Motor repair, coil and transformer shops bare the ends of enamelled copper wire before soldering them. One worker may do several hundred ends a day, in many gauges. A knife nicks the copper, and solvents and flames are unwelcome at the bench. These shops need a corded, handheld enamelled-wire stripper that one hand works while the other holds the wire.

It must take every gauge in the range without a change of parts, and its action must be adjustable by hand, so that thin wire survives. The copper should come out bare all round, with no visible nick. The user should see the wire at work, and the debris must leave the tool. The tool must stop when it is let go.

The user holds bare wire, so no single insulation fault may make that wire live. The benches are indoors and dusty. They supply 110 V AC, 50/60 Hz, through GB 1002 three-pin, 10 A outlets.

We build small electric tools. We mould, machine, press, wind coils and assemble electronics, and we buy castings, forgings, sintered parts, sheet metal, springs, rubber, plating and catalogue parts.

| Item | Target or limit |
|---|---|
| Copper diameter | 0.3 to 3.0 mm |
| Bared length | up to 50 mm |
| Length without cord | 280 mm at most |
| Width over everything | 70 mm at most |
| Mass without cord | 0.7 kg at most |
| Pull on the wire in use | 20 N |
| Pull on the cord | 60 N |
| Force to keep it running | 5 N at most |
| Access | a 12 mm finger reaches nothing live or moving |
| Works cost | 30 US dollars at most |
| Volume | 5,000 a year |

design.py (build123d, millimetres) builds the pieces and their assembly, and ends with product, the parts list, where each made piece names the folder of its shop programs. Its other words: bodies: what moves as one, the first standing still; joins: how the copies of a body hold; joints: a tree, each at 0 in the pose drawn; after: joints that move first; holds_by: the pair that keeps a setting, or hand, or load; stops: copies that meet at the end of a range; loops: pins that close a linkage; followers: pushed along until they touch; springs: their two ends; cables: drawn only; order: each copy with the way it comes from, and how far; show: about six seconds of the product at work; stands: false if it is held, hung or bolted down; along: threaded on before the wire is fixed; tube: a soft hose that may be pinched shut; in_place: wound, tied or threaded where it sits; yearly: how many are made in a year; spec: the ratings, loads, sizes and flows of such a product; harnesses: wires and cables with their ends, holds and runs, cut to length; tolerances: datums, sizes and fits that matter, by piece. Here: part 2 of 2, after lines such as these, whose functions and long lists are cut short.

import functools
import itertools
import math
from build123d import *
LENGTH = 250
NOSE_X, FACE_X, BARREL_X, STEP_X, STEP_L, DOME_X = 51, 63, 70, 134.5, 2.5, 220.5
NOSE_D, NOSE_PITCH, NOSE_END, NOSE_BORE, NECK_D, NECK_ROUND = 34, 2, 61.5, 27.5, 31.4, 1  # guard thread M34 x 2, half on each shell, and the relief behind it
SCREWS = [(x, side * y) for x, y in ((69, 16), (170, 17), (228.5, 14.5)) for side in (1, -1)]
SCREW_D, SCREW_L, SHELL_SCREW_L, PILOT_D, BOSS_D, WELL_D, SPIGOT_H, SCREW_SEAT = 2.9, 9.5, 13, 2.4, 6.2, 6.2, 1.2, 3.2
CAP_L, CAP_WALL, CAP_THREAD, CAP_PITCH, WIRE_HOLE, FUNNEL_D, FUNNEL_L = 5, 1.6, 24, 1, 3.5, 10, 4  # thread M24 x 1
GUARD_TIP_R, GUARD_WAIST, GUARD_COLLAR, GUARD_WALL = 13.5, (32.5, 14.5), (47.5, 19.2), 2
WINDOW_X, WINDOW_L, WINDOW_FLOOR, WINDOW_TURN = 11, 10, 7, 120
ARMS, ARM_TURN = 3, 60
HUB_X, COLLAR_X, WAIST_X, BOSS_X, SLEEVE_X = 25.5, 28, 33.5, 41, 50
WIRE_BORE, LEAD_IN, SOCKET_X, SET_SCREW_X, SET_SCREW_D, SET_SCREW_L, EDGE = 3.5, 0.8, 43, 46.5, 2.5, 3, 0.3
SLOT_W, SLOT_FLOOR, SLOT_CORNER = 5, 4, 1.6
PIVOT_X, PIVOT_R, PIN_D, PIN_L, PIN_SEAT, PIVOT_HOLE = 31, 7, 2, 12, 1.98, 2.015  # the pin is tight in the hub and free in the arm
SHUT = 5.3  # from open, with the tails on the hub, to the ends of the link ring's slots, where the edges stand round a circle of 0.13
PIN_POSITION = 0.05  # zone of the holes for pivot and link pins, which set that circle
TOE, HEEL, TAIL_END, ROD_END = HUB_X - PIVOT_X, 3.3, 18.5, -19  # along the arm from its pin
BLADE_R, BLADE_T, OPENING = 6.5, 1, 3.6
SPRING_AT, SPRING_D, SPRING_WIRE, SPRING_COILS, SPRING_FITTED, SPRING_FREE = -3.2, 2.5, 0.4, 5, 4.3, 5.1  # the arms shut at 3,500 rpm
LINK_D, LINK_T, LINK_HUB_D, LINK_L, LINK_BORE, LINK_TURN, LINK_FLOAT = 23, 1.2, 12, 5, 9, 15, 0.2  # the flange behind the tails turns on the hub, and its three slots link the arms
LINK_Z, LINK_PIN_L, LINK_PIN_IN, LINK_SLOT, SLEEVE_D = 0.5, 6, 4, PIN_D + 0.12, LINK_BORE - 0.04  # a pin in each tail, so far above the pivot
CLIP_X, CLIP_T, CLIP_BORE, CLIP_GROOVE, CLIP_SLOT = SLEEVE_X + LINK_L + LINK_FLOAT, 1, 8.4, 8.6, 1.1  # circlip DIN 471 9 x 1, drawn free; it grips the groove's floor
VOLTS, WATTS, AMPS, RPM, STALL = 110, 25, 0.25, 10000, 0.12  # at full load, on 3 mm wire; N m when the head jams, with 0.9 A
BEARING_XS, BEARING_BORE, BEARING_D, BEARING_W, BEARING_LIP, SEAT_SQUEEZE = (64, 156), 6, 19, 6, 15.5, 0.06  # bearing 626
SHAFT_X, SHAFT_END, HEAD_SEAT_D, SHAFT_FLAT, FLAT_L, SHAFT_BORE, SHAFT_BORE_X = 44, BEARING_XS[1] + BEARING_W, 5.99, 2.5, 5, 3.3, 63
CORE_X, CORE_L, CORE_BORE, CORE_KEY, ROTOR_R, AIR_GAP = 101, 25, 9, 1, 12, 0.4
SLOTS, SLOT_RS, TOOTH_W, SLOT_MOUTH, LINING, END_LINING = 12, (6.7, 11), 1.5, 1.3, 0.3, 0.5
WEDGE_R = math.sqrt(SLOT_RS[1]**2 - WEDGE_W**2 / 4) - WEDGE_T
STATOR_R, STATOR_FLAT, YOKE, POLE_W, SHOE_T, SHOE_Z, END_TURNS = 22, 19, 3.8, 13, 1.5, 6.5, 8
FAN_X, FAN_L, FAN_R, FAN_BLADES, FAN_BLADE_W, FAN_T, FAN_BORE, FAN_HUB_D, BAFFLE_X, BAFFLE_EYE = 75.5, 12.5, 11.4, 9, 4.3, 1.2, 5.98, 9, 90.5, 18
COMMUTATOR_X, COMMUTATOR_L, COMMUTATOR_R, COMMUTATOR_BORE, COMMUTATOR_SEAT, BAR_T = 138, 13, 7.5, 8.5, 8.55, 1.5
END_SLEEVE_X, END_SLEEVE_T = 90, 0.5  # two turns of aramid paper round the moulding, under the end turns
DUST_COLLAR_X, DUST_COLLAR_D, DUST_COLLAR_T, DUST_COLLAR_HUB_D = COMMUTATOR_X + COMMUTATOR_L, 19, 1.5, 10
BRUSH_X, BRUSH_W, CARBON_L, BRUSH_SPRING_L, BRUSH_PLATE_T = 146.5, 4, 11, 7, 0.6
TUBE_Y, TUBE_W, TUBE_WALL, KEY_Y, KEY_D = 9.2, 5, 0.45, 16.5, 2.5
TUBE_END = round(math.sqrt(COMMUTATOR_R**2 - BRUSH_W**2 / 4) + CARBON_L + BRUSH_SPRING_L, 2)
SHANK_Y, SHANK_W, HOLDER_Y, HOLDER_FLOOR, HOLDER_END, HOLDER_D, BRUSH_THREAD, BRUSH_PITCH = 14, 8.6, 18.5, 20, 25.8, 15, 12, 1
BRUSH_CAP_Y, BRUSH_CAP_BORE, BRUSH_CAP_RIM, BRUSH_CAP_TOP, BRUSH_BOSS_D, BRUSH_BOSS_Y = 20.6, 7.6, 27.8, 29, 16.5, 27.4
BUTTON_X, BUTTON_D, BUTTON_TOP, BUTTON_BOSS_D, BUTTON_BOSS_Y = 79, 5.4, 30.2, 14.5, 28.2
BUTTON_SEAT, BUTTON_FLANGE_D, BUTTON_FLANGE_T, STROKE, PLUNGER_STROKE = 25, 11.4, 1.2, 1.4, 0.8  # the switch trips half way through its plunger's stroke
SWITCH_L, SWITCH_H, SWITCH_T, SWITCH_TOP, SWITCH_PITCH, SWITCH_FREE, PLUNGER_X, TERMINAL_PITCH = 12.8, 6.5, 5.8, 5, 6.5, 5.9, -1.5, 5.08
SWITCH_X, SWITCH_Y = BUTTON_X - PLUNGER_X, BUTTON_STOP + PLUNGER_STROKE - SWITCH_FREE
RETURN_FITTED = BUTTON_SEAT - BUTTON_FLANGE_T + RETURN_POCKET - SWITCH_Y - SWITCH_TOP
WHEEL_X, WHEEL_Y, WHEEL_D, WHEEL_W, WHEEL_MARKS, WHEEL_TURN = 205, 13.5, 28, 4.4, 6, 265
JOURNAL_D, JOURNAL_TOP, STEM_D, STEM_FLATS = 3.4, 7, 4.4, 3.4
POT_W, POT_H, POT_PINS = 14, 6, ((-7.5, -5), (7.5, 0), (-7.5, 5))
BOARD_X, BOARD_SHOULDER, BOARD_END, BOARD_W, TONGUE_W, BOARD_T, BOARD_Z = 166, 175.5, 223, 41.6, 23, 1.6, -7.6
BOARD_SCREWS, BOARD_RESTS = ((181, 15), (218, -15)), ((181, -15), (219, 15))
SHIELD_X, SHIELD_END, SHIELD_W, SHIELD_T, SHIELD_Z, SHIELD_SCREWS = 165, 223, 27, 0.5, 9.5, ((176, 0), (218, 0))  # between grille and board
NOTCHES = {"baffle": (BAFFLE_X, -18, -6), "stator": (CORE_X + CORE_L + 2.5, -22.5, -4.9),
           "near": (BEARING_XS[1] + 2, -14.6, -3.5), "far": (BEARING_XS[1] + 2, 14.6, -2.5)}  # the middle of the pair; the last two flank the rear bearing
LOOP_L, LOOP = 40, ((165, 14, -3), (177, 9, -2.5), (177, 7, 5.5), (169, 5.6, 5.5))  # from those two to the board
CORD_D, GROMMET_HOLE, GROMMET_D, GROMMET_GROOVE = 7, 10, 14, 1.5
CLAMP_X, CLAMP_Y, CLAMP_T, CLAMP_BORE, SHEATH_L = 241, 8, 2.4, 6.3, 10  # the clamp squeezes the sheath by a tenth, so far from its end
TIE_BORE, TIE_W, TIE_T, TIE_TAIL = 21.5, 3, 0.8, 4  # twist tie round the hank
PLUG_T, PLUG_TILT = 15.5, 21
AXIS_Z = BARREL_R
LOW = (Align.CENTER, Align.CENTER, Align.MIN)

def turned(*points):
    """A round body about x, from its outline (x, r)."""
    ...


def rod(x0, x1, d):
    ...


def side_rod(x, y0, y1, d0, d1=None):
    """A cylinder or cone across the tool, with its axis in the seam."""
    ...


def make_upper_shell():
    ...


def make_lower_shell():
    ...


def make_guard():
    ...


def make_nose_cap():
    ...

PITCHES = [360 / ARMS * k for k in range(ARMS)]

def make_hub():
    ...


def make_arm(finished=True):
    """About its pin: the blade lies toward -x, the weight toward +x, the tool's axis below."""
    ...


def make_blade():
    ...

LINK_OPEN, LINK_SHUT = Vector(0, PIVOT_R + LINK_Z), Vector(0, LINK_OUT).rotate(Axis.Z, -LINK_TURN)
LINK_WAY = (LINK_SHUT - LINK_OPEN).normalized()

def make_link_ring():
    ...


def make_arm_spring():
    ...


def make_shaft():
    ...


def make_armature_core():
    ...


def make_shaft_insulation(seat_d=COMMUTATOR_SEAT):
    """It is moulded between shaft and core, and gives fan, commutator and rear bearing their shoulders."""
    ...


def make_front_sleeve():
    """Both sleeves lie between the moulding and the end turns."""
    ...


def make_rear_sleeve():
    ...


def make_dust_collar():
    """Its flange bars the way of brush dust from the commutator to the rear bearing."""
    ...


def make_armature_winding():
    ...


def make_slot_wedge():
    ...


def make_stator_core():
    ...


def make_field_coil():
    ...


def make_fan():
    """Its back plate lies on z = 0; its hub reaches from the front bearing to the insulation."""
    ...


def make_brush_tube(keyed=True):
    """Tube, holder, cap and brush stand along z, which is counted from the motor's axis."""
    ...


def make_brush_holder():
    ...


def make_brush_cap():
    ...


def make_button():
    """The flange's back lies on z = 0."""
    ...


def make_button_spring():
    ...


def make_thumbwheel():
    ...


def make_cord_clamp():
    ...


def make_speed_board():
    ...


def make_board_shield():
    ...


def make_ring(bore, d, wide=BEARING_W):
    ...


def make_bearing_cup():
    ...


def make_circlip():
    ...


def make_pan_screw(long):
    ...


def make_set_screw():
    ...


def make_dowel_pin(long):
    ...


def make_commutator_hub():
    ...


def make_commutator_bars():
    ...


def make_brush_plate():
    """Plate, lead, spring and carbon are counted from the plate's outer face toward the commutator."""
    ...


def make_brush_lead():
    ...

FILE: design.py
def make_brush_spring():
    """17 long when free: 0.6 N on a new carbon, 0.3 N after 5 of wear."""
    wire, coils = 0.2, 10
    with BuildPart() as spring:
        with BuildLine():
            coil = Helix((BRUSH_SPRING_L - wire) / coils, BRUSH_SPRING_L - wire, BRUSH_W / 2 - 0.5, center=(0, 0, BRUSH_PLATE_T + wire / 2))
        with BuildSketch(Plane(origin=coil @ 0, z_dir=coil % 0)):
            Circle(wire / 2)
        sweep(is_frenet=True)
    return spring.part


def make_brush_carbon():
    with BuildPart() as carbon:
        with Locations((0, 0, BRUSH_PLATE_T + BRUSH_SPRING_L)):
            Box(BRUSH_W, BRUSH_W, CARBON_L, align=LOW)
        chamfer(carbon.faces().sort_by(Axis.Z)[0].edges(), 0.5)
        with Locations((0, 0, BRUSH_PLATE_T + TUBE_END)):
            Cylinder(COMMUTATOR_R, 2 * BRUSH_W, rotation=(90, 0, 0), mode=Mode.SUBTRACT)
    return carbon.part


def make_switch_case():
    """Between its two holes; the plunger points to -y."""
    with BuildPart() as case:
        with Locations((0, SWITCH_H / 2 - SWITCH_TOP)):
            Box(SWITCH_L, SWITCH_H, SWITCH_T)
        with GridLocations(SWITCH_PITCH, 0, 2, 1):
            Cylinder(1, SWITCH_T, mode=Mode.SUBTRACT)
        add(side_rod(PLUNGER_X, -2.8, -SWITCH_FREE, 1.7), mode=Mode.SUBTRACT)
    return case.part


def make_switch_plunger():
    with BuildPart() as plunger:
        add(side_rod(PLUNGER_X, -2.8 - PLUNGER_STROKE, -SWITCH_FREE, 1.6))
        fillet(plunger.edges().sort_by(Axis.Y)[0], 0.3)
    return plunger.part


def make_switch_terminals():
    with BuildPart() as terminals:
        with BuildSketch(Plane.YZ):
            Polygon((1.5, -0.25), (2.4, -0.25), (2.4, -3.5), (2.9, -3.5), (2.9, 0.25), (1.5, 0.25), align=None)
        tab = extrude(amount=0.5, both=True, mode=Mode.PRIVATE)
        with GridLocations(TERMINAL_PITCH, 0, 3, 1):
            add(tab)
    return terminals.part


def make_pot_body():
    with BuildPart() as body:
        with BuildSketch():
            RectangleRounded(POT_W, POT_W, 4)
        extrude(amount=POT_H)
        with Locations([(x * 0.9, y) for x, y in POT_PINS]):
            Box(2, 1, 2, align=LOW)
        with Locations((0, 0, 0.5)):
            Cylinder(3.55, POT_H, align=LOW, mode=Mode.SUBTRACT)
    return body.part


def make_pot_rotor():
    with BuildPart() as rotor:
        with BuildSketch(Plane.XY.offset(0.5)):
            Circle(3.5)
            with BuildSketch(mode=Mode.SUBTRACT):
                Circle(STEM_D / 2)
                Rectangle(STEM_D + 1, STEM_FLATS, mode=Mode.INTERSECT)
        extrude(amount=POT_H)
    return rotor.part


def make_grommet():
    with BuildPart() as grommet:
        add([rod(0, 2, GROMMET_D), rod(-GROMMET_GROOVE - 2, -GROMMET_GROOVE, GROMMET_D)])
        fillet(grommet.edges().filter_by(GeomType.CIRCLE), 0.8)
        add(rod(-GROMMET_GROOVE, 0, GROMMET_HOLE))
        add(rod(-GROMMET_GROOVE - 2, 2, CORD_D), mode=Mode.SUBTRACT)
    return grommet.part


PLUG_FLANK, PLUG_END, PIN_ROOT = 14, 43, 6  # from the middle to the flank that it lies on and to the end of the bend relief; the pins' depth


def make_plug_body():
    """Its face lies on z = 0, and the cord leaves toward +x."""
    tilt = math.radians(PLUG_TILT)
    flank = [(x, (PLUG_FLANK + x * math.sin(tilt)) / math.cos(tilt)) for x in (-21, 6)] + [(17, 9)]
    with BuildPart() as plug:
        with BuildSketch() as outline:
            Polygon(*[(x, -y) for x, y in flank], *flank[::-1], align=None)
            fillet(outline.vertices(), 5)
        extrude(amount=-PLUG_T)
        fillet(plug.edges().group_by(Axis.Z)[0], 2)
        with Locations((0, 0, -PLUG_T / 2)):
            add(turned((15, 0), (PLUG_END, 0), (PLUG_END, 4.7), (15, 6.6)))
        for k in range(4):  # slots of the bend relief
            with Locations((25 + 4.5 * k, 0, -PLUG_T / 2)), Locations(Rot(90 * k, 0, 0)), GridLocations(0, 13, 1, 2):
                Box(1.8, 6, 14, mode=Mode.SUBTRACT)
        add(make_plug_pins(), mode=Mode.SUBTRACT)
    return plug.part


def make_plug_pins():
    """GB 1002, 10 A."""
    with BuildPart() as pins:
        for turn, r, lean, long in ((180, 10.3, 90, 21), (-60, 7.9, 0, 18), (60, 7.9, 0, 18)):
            with Locations(Rot(0, 0, turn) * Pos(r, 0, -PIN_ROOT) * Rot(0, 0, lean)):
                Box(1.5, 6.3, long + PIN_ROOT, align=LOW)
                Box(3, 6.3, 1.5, align=LOW)  # foot in the moulding
    return pins.part


def make_twist_tie():
    """One turn round z."""
    r = (TIE_BORE + TIE_T) / 2
    with BuildPart() as tie:
        with BuildSketch(Plane.YZ):
            with Locations((r, 0)):
                SlotOverall(TIE_W, TIE_T, rotation=90)
        revolve(axis=Axis.Z)
        add(rod(r, r + TIE_TAIL, 2.5 * TIE_T))  # its ends, twisted together
    return tie.part


# Places
TOOL = Pos(0, 0, AXIS_Z)
HEAD = TOOL * Rot(ARM_TURN, 0, 0)
PIVOTS = [HEAD * Rot(turn, 0, 0) * Pos(PIVOT_X, 0, PIVOT_R) for turn in PITCHES]
BLADE_SEAT = Plane((ROD_END, 0, OPENING / 2 - PIVOT_R), x_dir=(-1, 0, 0), z_dir=(0, 1, 0)).location
SPRING_SEAT = Pos(SPRING_AT, 0, SLOT_FLOOR - PIVOT_R)
LINKS = [HEAD * Rot(turn, 0, 0) * Plane.YZ.offset(SLEEVE_X + LINK_FLOAT + LINK_T / 2).location for turn in PITCHES]
BRUSHES = [TOOL * Pos(BRUSH_X, 0, 0) * Rot(turn, 0, 0) for turn in (90, -90)]
BRUSH_SEAT = Plane((0, 0, TUBE_END + BRUSH_PLATE_T), x_dir=(0, 1, 0), z_dir=(0, 0, -1)).location
CORE = TOOL * Pos(CORE_X, 0, 0)
WEDGES = [CORE * Rot((k + 0.5) * 360 / SLOTS, 0, 0) * Pos(CORE_L / 2, 0, WEDGE_R) for k in range(SLOTS)]
SWITCH = TOOL * Pos(SWITCH_X, -SWITCH_Y, 0)
RETURN_SEAT = SWITCH * Pos(PLUNGER_X, -SWITCH_TOP, 0) * Rot(90, 0, 0)
POT = TOOL * Pos(WHEEL_X, WHEEL_Y, BOARD_Z + BOARD_T)
PLUG = Pos(3, -77.5, PLUG_FLANK) * Rot(0, 0, 15) * Rot(90, 0, 0) * Rot(0, 0, PLUG_TILT)
TIE = Pos(138, -74.5, 12.5) * Rot(0, 0, -9) * Plane.YZ.location * Rot(0, 0, -30)

if __name__ == "__main__":
    arm, blade, arm_spring, coil, wedge = make_arm(), make_blade(), make_arm_spring(), make_field_coil(), make_slot_wedge()
    pin, link_pin = make_dowel_pin(PIN_L), make_dowel_pin(LINK_PIN_L)
    inner, outer, screw, shell_screw = make_ring(BEARING_BORE, 10.2), make_ring(10.3, BEARING_D), make_pan_screw(SCREW_L), make_pan_screw(SHELL_SCREW_L)
    tube, holder, cap = make_brush_tube(), make_brush_holder(), make_brush_cap()
    carbon, spring, wire, plate = make_brush_carbon(), make_brush_spring(), make_brush_lead(), make_brush_plate()
    assembly = Compound(children=[
        TOOL * make_lower_shell(),  # Lower shell-1
        TOOL * make_upper_shell(),  # Upper shell-1
        TOOL * Rot(WINDOW_TURN, 0, 0) * make_guard(),  # Guard-1
        TOOL * make_nose_cap(),  # Nose cap-1
        HEAD * make_hub(),  # Hub-1
        *[at * arm for at in PIVOTS],  # Arm
        *[at * BLADE_SEAT * blade for at in PIVOTS],  # Blade
        *[at * SPRING_SEAT * arm_spring for at in PIVOTS],  # Arm spring
        *[at * Rot(90, 0, 0) * Pos(0, 0, -PIN_L / 2) * pin for at in PIVOTS],  # Pivot pin
        *[at * Pos(TAIL_END - LINK_PIN_IN, 0, LINK_Z) * Rot(0, 90, 0) * link_pin for at in PIVOTS],  # Link pin
        HEAD * Pos(LINK_FLOAT, 0, 0) * make_link_ring(),  # Link ring-1
        HEAD * Plane.YZ.offset(CLIP_X).location * make_circlip(),  # Circlip-1
        HEAD * Pos(SET_SCREW_X, 0, -SHAFT_FLAT - SET_SCREW_L) * Rot(180, 0, 0) * make_set_screw(),  # Set screw, thread lock-1
        HEAD * make_shaft(),  # Shaft-1
        TOOL * make_shaft_insulation(),  # Shaft insulation-1
        *[TOOL * Pos(x, 0, 0) * Rot(0, 90, 0) * inner for x in BEARING_XS],  # Bearing inner ring
        *[TOOL * Pos(x, 0, 0) * Rot(0, 90, 0) * outer for x in BEARING_XS],  # Bearing outer ring
        TOOL * Pos(BEARING_XS[1], 0, 0) * make_bearing_cup(),  # Bearing cup-1
        TOOL * Pos(FAN_X, 0, 0) * Rot(0, 90, 0) * make_fan(),  # Fan-1
        CORE * make_armature_core(),  # Armature core-1
        CORE * make_armature_winding(),  # Armature winding-1
        TOOL * Pos(END_SLEEVE_X, 0, 0) * Rot(0, 90, 0) * make_front_sleeve(),  # Front sleeve-1
        CORE * Pos(CORE_L + END_LINING, 0, 0) * Rot(0, 90, 0) * make_rear_sleeve(),  # Rear sleeve-1
        *[at * wedge for at in WEDGES],  # Slot wedge
        TOOL * Pos(COMMUTATOR_X, 0, 0) * make_commutator_hub(),  # Commutator hub-1
        TOOL * Pos(COMMUTATOR_X, 0, 0) * make_commutator_bars(),  # Commutator bars-1
        TOOL * Pos(DUST_COLLAR_X, 0, 0) * make_dust_collar(),  # Dust collar-1
        CORE * make_stator_core(),  # Stator core-1
        *[CORE * Rot(turn, 0, 0) * coil for turn in (0, 180)],  # Field coil
        *[at * tube for at in BRUSHES],  # Brush tube
        *[at * holder for at in BRUSHES],  # Brush holder
        *[at * cap for at in BRUSHES],  # Brush cap
        *[at * BRUSH_SEAT * carbon for at in BRUSHES],  # Brush carbon
        *[at * BRUSH_SEAT * spring for at in BRUSHES],  # Brush spring
        *[at * BRUSH_SEAT * wire for at in BRUSHES],  # Brush lead
        *[at * BRUSH_SEAT * plate for at in BRUSHES],  # Brush plate
        TOOL * Pos(BUTTON_X, BUTTON_FLANGE_T - BUTTON_SEAT, 0) * Rot(90, 0, 0) * make_button(),  # Button-1
        RETURN_SEAT * make_button_spring(),  # Button spring-1
        SWITCH * make_switch_case(),  # Switch case-1
        SWITCH * make_switch_plunger(),  # Switch plunger-1
        SWITCH * make_switch_terminals(),  # Switch terminals-1
        TOOL * Pos(0, 0, BOARD_Z) * make_speed_board(),  # Speed board-1
        TOOL * Pos(0, 0, SHIELD_Z) * make_board_shield(),  # Board shield-1
        POT * make_pot_body(),  # Potentiometer body-1
        POT * make_pot_rotor(),  # Potentiometer rotor-1
        TOOL * Pos(WHEEL_X, WHEEL_Y, 0) * make_thumbwheel(),  # Thumbwheel-1
        TOOL * Pos(CLAMP_X, 0, 0) * make_cord_clamp(),  # Cord clamp-1
        TOOL * Pos(LENGTH, 0, 0) * make_grommet(),  # Grommet-1
        *[TOOL * Pos(x, y, -SCREW_SEAT) * Rot(180, 0, 0) * shell_screw for x, y in SCREWS],  # Shell screw
        *[TOOL * Pos(x, y, BOARD_Z + BOARD_T) * screw for x, y in BOARD_SCREWS],  # Screw
        *[TOOL * Pos(CLAMP_X, y, CLAMP_T) * screw for y in (CLAMP_Y, -CLAMP_Y)],  # Screw
        *[TOOL * Pos(x, y, SHIELD_Z) * Rot(180, 0, 0) * screw for x, y in SHIELD_SCREWS],  # Screw
        PLUG * make_plug_body(),  # Plug body-1
        PLUG * make_plug_pins(),  # Plug pins-1
        TIE * make_twist_tie(),  # Twist tie-1
    ])


def made(folder, material, finish, **more):
    return {"folder": folder, "material": material, "finish": finish, **more}


def bought(name, material, finish, **more):
    return {"bought": name, "material": material, "finish": finish, **more}


def thread(male, d, pitch, start, end):
    return [{"male": male, "d": d, "pitch": pitch, "from": start, "to": end}]


def copies(piece, count):
    return [f"{piece}-{k + 1}" for k in range(count)]


def up(x, y, z):
    """A point of the tool, in the product."""
    return [x, y, z + AXIS_Z]


def notch(name, **more):
    return {"by": "Lower shell-1", "at": up(*NOTCHES[name]), "along": [1, 0, 0], **more}


def coil_lead(k, turn):
    """A lead that is joined to the winding and taped into the rear end turns, so many degrees round from the far seam."""
    return {"on": f"Field coil-{k}", "by": "lead", "at": up(*Vector(COIL_END, COIL_R, 0).rotate(Axis.X, turn)), "out": [1, 0, 0]}


def service_loop(start, side):
    """A pair passes the screw post below the seam and ends in a loop over its pads, which lets the board be lifted for soldering."""
    return {"via": [start, LOOP_L, *[up(x, side * y, z) for x, y, z in LOOP], "board"], "dressed": True}


def through_tie(turn, heading, rise):
    """A strand of the hank in the tie: six lie round a seventh, which has no turn."""
    at = TIE if turn is None else TIE * Rot(0, 0, turn) * Pos((TIE_BORE - CORD_D) / 2, 0, 0)
    return {"by": "Twist tie-1", "at": list(at.position), "along": list(Vector(1, 0).rotate(Axis.Y, -rise).rotate(Axis.Z, heading)), "after": "Twist tie-1"}


def radial(at):
    return list(at.z_axis.direction)


HANK = [  # the cord from the clamp through the tie to the plug: the length of each bight, and how it lies
    [251, (281, -15, 22), (289, -47, 16), (271, -75, 17), (239, -86, 18), (205, -87, 13), (171, -83, 8)],
    [268, (107, -94, 8), (75, -104, 5), (43, -97, 4), (28, -69, 4), (48, -45, 4), (81, -49, 5), (109, -65, 14)],
    [256, (169, -97, 10), (203, -110, 10), (238, -106, 10), (241, -73, 11), (208, -58, 7), (173, -63, 4)],
    [192, (103, -90, 4), (67, -86, 5), (69, -54, 16), (105, -56, 20)],
    [288, (166, -96, 18), (193, -120, 11), (225, -135, 5), (254, -118, 4), (243, -86, 4), (209, -74, 5), (174, -73, 9)],
    [244, (106, -87, 10), (74, -100, 11), (42, -90, 10), (42, -58, 10), (74, -47, 12), (107, -55, 11)],
    [359, (175, -66, 10), (211, -66, 6), (247, -72, 4), (277, -91, 4), (280, -125, 4), (251, -146, 5), (217, -140, 11), (190, -117, 20), (167, -90, 23)],
    [109, (109, -50, 23), (74, -49, 32)],
]
TIE_PASSES = [(240, -175, -10), (180, -27, -2), (300, -160, -2), (120, -33, 0), (None, 175, 1), (0, -6, 2), (60, 150, 3)]  # each strand in the tie: its place round the ring, heading and rise, in degrees
TERMINALS = {name: up(SWITCH_X + k * TERMINAL_PITCH, 2.65 - SWITCH_Y, -3.5) for name, k in (("COM", -1), ("NO", 0))}
COIL_END, COIL_R = CORE_X + CORE_L + END_TURNS, 16
NYLON, GREEN, BLACK = "PA6-GF30 V0", "#2c5a41 plastic", "black plastic"
BRUSH = "motor carbon brush 4 x 4 x 11, with spring and cap"
MICROSWITCH = "subminiature microswitch 12.8 x 6.5 x 5.8, 3 A 250 V, right-angle terminals"
COMMUTATOR = "hook commutator, 12 bars, 15 x 8.5 x 13, phenolic hub"
POTENTIOMETER = "potentiometer 14 mm, 100k linear, with a rotor for a plug-in thumbwheel"
MAINS_PLUG = "mains plug GB 1002, three pins, 10 A, moulded on 2 m of cord 3 x 0.75"

product = {
    "name": "Handheld enamelled-wire stripper",
    "yearly": 5000,
    "pieces": {
        "Lower shell": made("lower_shell", NYLON, GREEN),
        "Upper shell": made("upper_shell", NYLON, GREEN),
        "Guard": made("guard", "PC", "clear", threads=thread(False, NOSE_D, NOSE_PITCH, [FACE_X, 0, 0], [GUARD_COLLAR[0] + 0.3, 0, 0]) + thread(True, CAP_THREAD, CAP_PITCH, [CAP_WALL, 0, 0], [CAP_L, 0, 0])),
        "Nose cap": made("nose_cap", "PC", "clear", threads=thread(False, CAP_THREAD, CAP_PITCH, [CAP_L, 0, 0], [CAP_WALL, 0, 0])),
        "Hub": made("hub", "free-cutting steel 11SMnPb30", "blackened steel"),
        "Arm": made("arm", "alloy steel 42CrMo4", "blackened steel"),
        "Blade": made("blade", "tungsten carbide", "dark grey steel"),
        "Arm spring": made("arm_spring", "spring steel", "steel"),
        "Link ring": made("link_ring", "alloy steel 42CrMo4", "blackened steel"),
        "Shaft": made("shaft", "alloy steel 42CrMo4", "ground steel"),
        "Shaft insulation": made("shaft_insulation", "BMC", "white plastic"),
        "Fan": made("fan", "PA6-GF30", BLACK),
        "Armature core": made("armature_core", "electrical steel M400-50A", "grey steel"),
        "Armature winding": made("armature_winding", "copper winding", "copper"),
        "Slot wedge": made("slot_wedge", "aramid paper", "white"),
        "Front sleeve": made("front_sleeve", "aramid paper", "white"),
        "Rear sleeve": made("rear_sleeve", "aramid paper", "white"),
        "Dust collar": made("dust_collar", "bakelite", "brown plastic"),
        "Stator core": made("stator_core", "electrical steel M400-50A", "grey steel"),
        "Field coil": made("field_coil", "copper winding", "copper"),
        "Brush tube": made("brush_tube", "brass C260", "brass"),
        "Brush holder": made("brush_holder", "bakelite", BLACK, threads=thread(False, BRUSH_THREAD, BRUSH_PITCH, [0, 0, HOLDER_END], [0, 0, HOLDER_FLOOR])),
        "Brush cap": made("brush_cap", "bakelite", BLACK, threads=thread(True, BRUSH_THREAD, BRUSH_PITCH, [0, 0, BRUSH_CAP_Y], [0, 0, BRUSH_CAP_RIM])),
        "Button": made("button", NYLON, BLACK),
        "Button spring": made("button_spring", "spring steel", "steel"),
        "Thumbwheel": made("thumbwheel", NYLON, "dark grey plastic"),
        "Cord clamp": made("cord_clamp", NYLON, BLACK),
        "Speed board": made("speed_board", "FR4", "green"),
        "Board shield": made("board_shield", "PC V0", BLACK),
        "Pivot pin": bought("hardened dowel pin 2 m6 x 12, steel, ISO 8734", "hardened steel, 60 HRC", "ground steel", grams=0.3),
        "Link pin": bought("hardened dowel pin 2 m6 x 6, steel, ISO 8734", "hardened steel, 60 HRC", "ground steel", grams=0.15),
        "Circlip": bought("shaft circlip DIN 471 9 x 1, groove 8.6 x 1.1", "spring steel", "blackened spring steel", grams=0.35, flexible=True),
        "Set screw, thread lock": {"bought": "ISO4026 M2.5x3"},
        "Shell screw": {"bought": "TAPPING 2.9x13"},
        "Screw": {"bought": "TAPPING 2.9x9.5"},
        "Bearing inner ring": {"bought": "BEARING 626"},
        "Bearing outer ring": {"bought": "BEARING 626"},
        "Bearing cup": bought("rubber bearing cup for a 626, 18.8 x 22 x 7.5", "rubber NBR", "black rubber", grams=1.3, flexible=True),
        "Commutator hub": bought(COMMUTATOR, "bakelite", "brown plastic", grams=1.1),
        "Commutator bars": bought(COMMUTATOR, "copper", "copper", grams=7),
        "Brush carbon": bought(BRUSH, "carbon graphite", "black", grams=0.29),
        "Brush spring": bought(BRUSH, "spring steel", "steel", grams=0.023, flexible=True),
        "Brush lead": bought(BRUSH, "copper rope", "copper", grams=0.04, flexible=True),
        "Brush plate": bought(BRUSH, "brass", "brass", grams=0.15),
        "Switch case": bought(MICROSWITCH, "pbt", BLACK, grams=0.45),
        "Switch plunger": bought(MICROSWITCH, "pbt", "red plastic", grams=0.01),
        "Switch terminals": bought(MICROSWITCH, "brass", "silver-plated", grams=0.07),
        "Potentiometer body": bought(POTENTIOMETER, "pbt", BLACK, grams=1.5),
        "Potentiometer rotor": bought(POTENTIOMETER, "pbt", "white plastic", grams=0.2),
        "Grommet": bought("rubber grommet for a 10 mm hole, 10 x 7, 1.5 mm panel", "rubber", "black rubber", grams=0.68, flexible=True),
        "Plug body": bought(MAINS_PLUG, "pvc", BLACK, grams=22),
        "Plug pins": bought(MAINS_PLUG, "brass", "nickel", grams=6.3),
        "Twist tie": bought("flat twist tie 3 x 100, PVC on soft iron wire", "pvc", BLACK, grams=0.3, flexible=True),
    },
    "bodies": {
        "housing": ["Lower shell-1"],  # with the carbons, which slide in their tubes as they wear
        "rotor": ["Shaft-1", "Hub-1", "Set screw, thread lock-1", "Circlip-1", *copies("Pivot pin", ARMS), *copies("Arm spring", ARMS), *copies("Bearing inner ring", 2), "Fan-1",
                  "Shaft insulation-1", "Armature core-1", "Armature winding-1", *copies("Slot wedge", SLOTS), "Front sleeve-1", "Rear sleeve-1", "Dust collar-1", "Commutator hub-1", "Commutator bars-1"],
        **{f"arm {k}": [f"Arm-{k}", f"Blade-{k}", f"Link pin-{k}"] for k in (1, 2, 3)},
        "link": ["Link ring-1"],
        "button": ["Button-1"],
        "plunger": ["Switch plunger-1"],
        "wheel": ["Thumbwheel-1", "Potentiometer rotor-1"],
    },
    "joins": [
        *[[f"Blade-{k}", f"Arm-{k}", "braze"] for k in (1, 2, 3)],  # with silver braze, in a jig that sets the edge from the holes of pivot and link pin
        *[[pin, "Hub-1", "press"] for pin in copies("Pivot pin", ARMS)],
        *[[f"Link pin-{k}", f"Arm-{k}", "press"] for k in (1, 2, 3)],
        ["Circlip-1", "Hub-1", "clamp"],
        *[[part, "Shaft-1", "press"] for part in ("Fan-1", *copies("Bearing inner ring", 2))],  # the fan over a knurl
        *[["Shaft insulation-1", insert, "overmould"] for insert in ("Shaft-1", "Armature core-1")],
        ["Commutator hub-1", "Shaft insulation-1", "press"],
        *[[part, "Shaft insulation-1", "glue"] for part in ("Front sleeve-1", "Rear sleeve-1", "Dust collar-1")],
        *[["Armature winding-1", part, "glue"] for part in ("Armature core-1", "Front sleeve-1", "Rear sleeve-1", *copies("Slot wedge", SLOTS))],  # wound through the slots and set in varnish
        ["Armature winding-1", "Commutator bars-1", "solder"],  # the coils' ends are fused under the hooks
        *[[coil, "Stator core-1", "glue"] for coil in copies("Field coil", 2)],  # wound round the poles and set in varnish
        *[[f"Brush holder-{k}", f"Brush tube-{k}", "overmould"] for k in (1, 2)],
        ["Potentiometer body-1", "Speed board-1", "solder"],
    ],
    "joints": [
        {"name": "spin", "type": "hinge", "on": "housing", "moves": "rotor", "at": up(BEARING_XS[0], 0, 0), "axis": [1, 0, 0]},
        # the tails' centrifugal force shuts the arms, their springs open them, and the link ring keeps them together
        *[{"name": f"blade {k}", "type": "hinge", "on": "rotor", "moves": f"arm {k}", "at": list(at.position), "axis": list(-at.y_axis.direction), "range": [0, SHUT]} for k, at in enumerate(PIVOTS, 1)],
        {"name": "link", "type": "turn-slide", "on": "rotor", "moves": "link", "at": up(SLEEVE_X, 0, 0), "axis": [1, 0, 0]},  # the swinging pins draw it through its end float
        {"name": "button", "type": "slide", "on": "housing", "moves": "button", "at": up(BUTTON_X, -BUTTON_SEAT, 0), "axis": [0, 1, 0], "range": [0, STROKE]},
        {"name": "switch", "type": "slide", "on": "housing", "moves": "plunger", "at": up(SWITCH_X + PLUNGER_X, -SWITCH_Y - SWITCH_FREE, 0), "axis": [0, 1, 0], "range": [0, PLUNGER_STROKE]},
        {"name": "speed", "type": "hinge", "on": "housing", "moves": "wheel", "at": up(WHEEL_X, WHEEL_Y, 0), "axis": [0, 0, -1], "range": [-WHEEL_TURN / 10, WHEEL_TURN * 0.9],
         "holds_by": ["Potentiometer rotor-1", "Potentiometer body-1"]},  # by the wiper's friction, between the potentiometer's own stops
    ],
    "stops": [
        *[{"joint": f"blade {k}", "at": 0, "between": [f"Arm-{k}", "Hub-1"]} for k in (1, 2, 3)],
        *[{"joint": f"blade {k}", "at": SHUT, "between": [f"Link pin-{k}", "Link ring-1"]} for k in (1, 2, 3)],
        {"joint": "button", "at": 0, "between": ["Button-1", "Upper shell-1"]},
        {"joint": "button", "at": STROKE, "between": ["Button-1", "Lower shell-1"]},
    ],
    "loops": [{"type": "slot", "between": ["link", f"arm {k}"], "at": list((at * Pos(LINK_OPEN)).position), "axis": [1, 0, 0], "along": list((at * Pos(LINK_WAY)).position - at.position)}
              for k, at in enumerate(LINKS, 1)],
    "followers": [{"joint": "switch", "between": ["Switch plunger-1", "Button-1"], "toward": -1}],
    "springs": [
        *[{"copy": f"Arm spring-{k}", "from": ["rotor", list((at * SPRING_SEAT).position)], "to": [f"arm {k}", list((at * SPRING_SEAT * Pos(0, 0, SPRING_FITTED)).position)]} for k, at in enumerate(PIVOTS, 1)],
        {"copy": "Button spring-1", "from": ["housing", list(RETURN_SEAT.position)], "to": ["button", list((RETURN_SEAT * Pos(0, 0, RETURN_FITTED)).position)]},
    ],

    # live runs through fuse, switch, rectifier, upper field coil, armature, lower field coil and MOSFET
    "harnesses": [
        # the cord comes with its plug; the tool is double insulated, so the earth core is cut back to the sheath and capped by a shrink sleeve
        {"name": "Cord", "after": "Plug body-1",
         "ends": {"plug": {"on": "Plug body-1", "by": "mould", "at": list((PLUG * Pos(PLUG_END, 0, -PLUG_T / 2)).position), "out": list(PLUG.x_axis.direction)},
                  "sheath": {"by": "strip", "at": up(CLAMP_X - SHEATH_L, 0, 1.2), "along": [-4, 0, 1]},  # tipped up, for a wide arch down to the pads
                  "board": {"board": "Speed board-1", "ref": "J1"}},
         "holds": {"clamp": {"by": "Cord clamp-1", "at": up(CLAMP_X, 0, 0), "along": [1, 0, 0], "after": "Screw-4"},
                   **{f"tie {k}": through_tie(*strand) for k, strand in enumerate(TIE_PASSES, 1)}},
         "runs": [["board", 16.5, "sheath", SHEATH_L, "clamp"],
                  *[[a, long, *map(list, points), b] for (a, b), (long, *points) in zip(itertools.pairwise(["clamp", *[f"tie {k}" for k in range(1, len(HANK))], "plug"]), HANK)]],
         "cables": [{"kind": "3x0.75 mains cord", "d": CORD_D, "from": "plug", "to": "sheath", "amps": AMPS}],
         "wires": [["L", "sheath.1", "board.1", "0.75 mm2 flex brown", AMPS], ["N", "sheath.2", "board.2", "0.75 mm2 flex blue", AMPS]]},
        {"name": "Switch leads", "after": "@trigger",
         "ends": {"switch": {"on": "Switch terminals-1", "by": "solder", "at": TERMINALS["NO"], "out": [0, 0, -1], "pins": TERMINALS, "after": "Switch terminals-1"},
                  "board": {"board": "Speed board-1", "ref": "J2"}},
         "holds": {"baffle": notch("baffle"), "stator": notch("stator"), "near": notch("near", after="Screw-2")},
         "runs": [["switch", 19, up(84, -14.8, -8.7), "baffle", 39, up(101, -22.4, -5), up(113, -22.5, -4.9), "stator", 34, up(139, -15.4, -6), up(BRUSH_X, -15.2, -6.5), "near"],
                  service_loop("near", -1)],
         "wires": [["FUSED", "switch.COM", "board.1", "AWG24 XLPE red", AMPS], ["SWITCHED", "switch.NO", "board.2", "AWG24 XLPE red", AMPS]]},
        {"name": "Motor leads", "after": "@motor",
         "ends": {"upper": coil_lead(1, 55), "lower": coil_lead(2, -55), "board": {"board": "Speed board-1", "ref": "J3"}},
         "holds": {"far": notch("far", after="Screw-2")},
         "runs": [["upper", 33, up(BRUSH_X, 13, 9), "far"], ["lower", 29, up(BRUSH_X, 13, -9), "far"], service_loop("far", 1)],
         "wires": [["RAIL", "upper.1", "board.1", "AWG24 XLPE black", AMPS], ["DRAIN", "lower.1", "board.2", "AWG24 XLPE black", AMPS]]},
        # each is soldered on top of its tube, and is too short for the other tube, which would reverse the motor
        *[{"name": f"Brush wire {k}", "after": f"@holder {k}",
           "ends": {"coil": coil_lead(k, turn), "tube": {"on": f"Brush tube-{k}", "by": "solder", "at": up(BRUSH_X, y, TUBE_W / 2), "out": [-1, 0, 1]}},
           "runs": [["coil", long, *points, "tube"]],
           "wires": [[f"BRUSH{k}", "coil.1", "tube.1", "AWG24 XLPE white", AMPS]]}
          for k, turn, y, long, points in ((1, 125, -12, 17, []), (2, -30, 12, 22, [up(139.5, 14, -1)]))],
    ],
    "order": [
        *[{"group": f"arm {k}", "steps": [{"put": [f"Arm-{k}"]}, {"put": [f"Blade-{k}"], "from": [-1, 0, 0], "travel": 10}, {"put": [f"Link pin-{k}"], "from": [1, 0, 0], "travel": 8},
                                          {"put": [f"Arm spring-{k}"], "from": [-v for v in radial(at)], "travel": 8}]} for k, at in enumerate(PIVOTS, 1)],
        {"group": "head", "steps": [
            {"put": ["Hub-1"]},
            *[{"put": [f"@arm {k}"], "from": radial(at), "travel": 15} for k, at in enumerate(PIVOTS, 1)],
            *[{"put": [f"Pivot pin-{k}"], "from": list(at.y_axis.direction), "travel": 18} for k, at in enumerate(PIVOTS, 1)],
            {"put": ["Link ring-1"], "from": [1, 0, 0], "travel": 18},
            {"put": ["Circlip-1"], "from": [1, 0, 0], "travel": 15}]},
        {"group": "stator", "steps": [{"put": ["Stator core-1"]}, {"put": copies("Field coil", 2), "in_place": "wound"}]},
        {"group": "motor", "steps": [
            {"put": ["Shaft-1"]},
            {"put": ["Shaft insulation-1"], "from": [1, 0, 0], "travel": 85},  # moulded between shaft and core, not pushed on
            {"put": ["Armature core-1"], "from": [-1, 0, 0], "travel": 90},
            {"put": ["Front sleeve-1"], "from": [-1, 0, 0], "travel": 60},
            {"put": ["Rear sleeve-1"], "from": [1, 0, 0], "travel": 40},
            {"put": ["Commutator hub-1", "Commutator bars-1"], "from": [1, 0, 0], "travel": 30},
            {"put": ["Armature winding-1"], "in_place": "wound"},
            {"put": copies("Slot wedge", SLOTS), "from": [-1, 0, 0], "travel": 40},
            {"put": ["Dust collar-1"], "from": [1, 0, 0], "travel": 20},  # after the commutator is skimmed
            {"put": ["Fan-1"], "from": [-1, 0, 0], "travel": 50},
            {"put": ["Bearing inner ring-1", "Bearing outer ring-1"], "from": [-1, 0, 0], "travel": 30},
            {"put": ["Bearing inner ring-2", "Bearing outer ring-2"], "from": [1, 0, 0], "travel": 15},
            {"put": ["Bearing cup-1"], "from": [1, 0, 0], "travel": 15},
            {"put": ["@stator"], "from": [1, 0, 0], "travel": 80}]},
        {"group": "board", "steps": [
            {"put": ["Speed board-1"]},
            {"put": ["Potentiometer body-1", "Potentiometer rotor-1"], "from": [0, 0, 1], "travel": 10},
            {"put": ["Thumbwheel-1"], "from": [0, 0, 1], "travel": 10}]},
        {"group": "trigger", "steps": [
            {"put": ["Switch case-1", "Switch plunger-1", "Switch terminals-1"]},
            {"put": ["Button spring-1"], "from": [0, -1, 0], "travel": 10},
            {"put": ["Button-1"], "from": [0, -1, 0], "travel": 12}]},
        {"group": "cover", "steps": [
            {"put": ["Upper shell-1"]},
            {"put": ["Board shield-1"], "from": [0, 0, -1], "travel": 20},
            {"put": ["Screw-5", "Screw-6"], "from": [0, 0, -1], "travel": 25}]},
        # each holder is moulded round its tube, not pushed over it
        *[{"group": f"holder {k}", "steps": [{"put": [f"Brush tube-{k}"]}, {"put": [f"Brush holder-{k}"], "from": radial(at), "travel": 15}]} for k, at in enumerate(BRUSHES, 1)],
        {"put": ["Lower shell-1"]},
        *[{"put": parts, "from": [0, 0, 1], "travel": 55} for parts in (
            ["@motor"], ["@trigger"], ["@holder 1"], ["@holder 2"], ["Grommet-1"], ["Plug body-1", "Plug pins-1"], ["@board"], ["Screw-1", "Screw-2"], ["Cord clamp-1"], ["Screw-3", "Screw-4"], ["@cover"])],
        {"put": copies("Shell screw", len(SCREWS)), "from": [0, 0, -1], "travel": 35},
        *[{"put": parts, "from": radial(at), "travel": 25} for k, at in enumerate(BRUSHES, 1) for parts in ([f"Brush {part}-{k}" for part in ("carbon", "spring", "lead", "plate")], [f"Brush cap-{k}"])],
        {"put": ["@head"], "from": [-1, 0, 0], "travel": 25},
        {"put": ["Set screw, thread lock-1"], "from": [-v for v in radial(HEAD)], "travel": 20},
        {"put": ["Guard-1"], "from": [-1, 0, 0], "travel": 65},
        {"put": ["Nose cap-1"], "from": [-1, 0, 0], "travel": 10},
        {"put": ["Twist tie-1"], "in_place": "tied"},
    ],
    "show": [
        {"move": {"speed": 160}, "seconds": 1},
        {"move": {"button": STROKE}, "seconds": 0.4},
        {"move": {"spin": 360, "blade 1": SHUT}, "seconds": 1},
        {"move": {"spin": 2160}, "seconds": 2.4, "steady": True},
        {"move": {"button": 0, "spin": 2520, "blade 1": 0}, "seconds": 1.2},
    ],
    "stands": False,
    "tolerances": {
        "Shaft": {"features": [{"at": [BEARING_XS[0] + BEARING_W / 2, 0, BEARING_BORE / 2], "size": [0, 0.006]}]},  # both journals; k5 is 0.001 to 0.006 over
        "Hub": {"features": [{"at": list(Vector(PIVOT_X, side * PIN_L / 3, PIVOT_R).rotate(Axis.X, turn)), "position": PIN_POSITION} for turn in PITCHES for side in (1, -1)]},
        "Arm": {"features": [{"at": [TAIL_END - LINK_PIN_IN / 2, 0, LINK_Z], "position": PIN_POSITION}]},
    },
    "spec": {
        "volts": VOLTS, "watts": WATTS, "rpm": RPM, "grams": 560,
        "mates": [["Shaft-1", "shaft seat 626"], ["Plug pins-1", "GB 1002 plug 10 A"]],
        "work": [{"drive": "button", "by": "finger", "out": "switch", "travel": PLUNGER_STROKE, "newtons": 1.5}],
        "loads": [{"joint": "spin", "newton_metres": STALL}, {"on": "Hub-1", "newtons": 20, "way": [-1, 0, 0]}, {"on": "Cord clamp-1", "newtons": 60, "way": [1, 0, 0]}],
    },
}
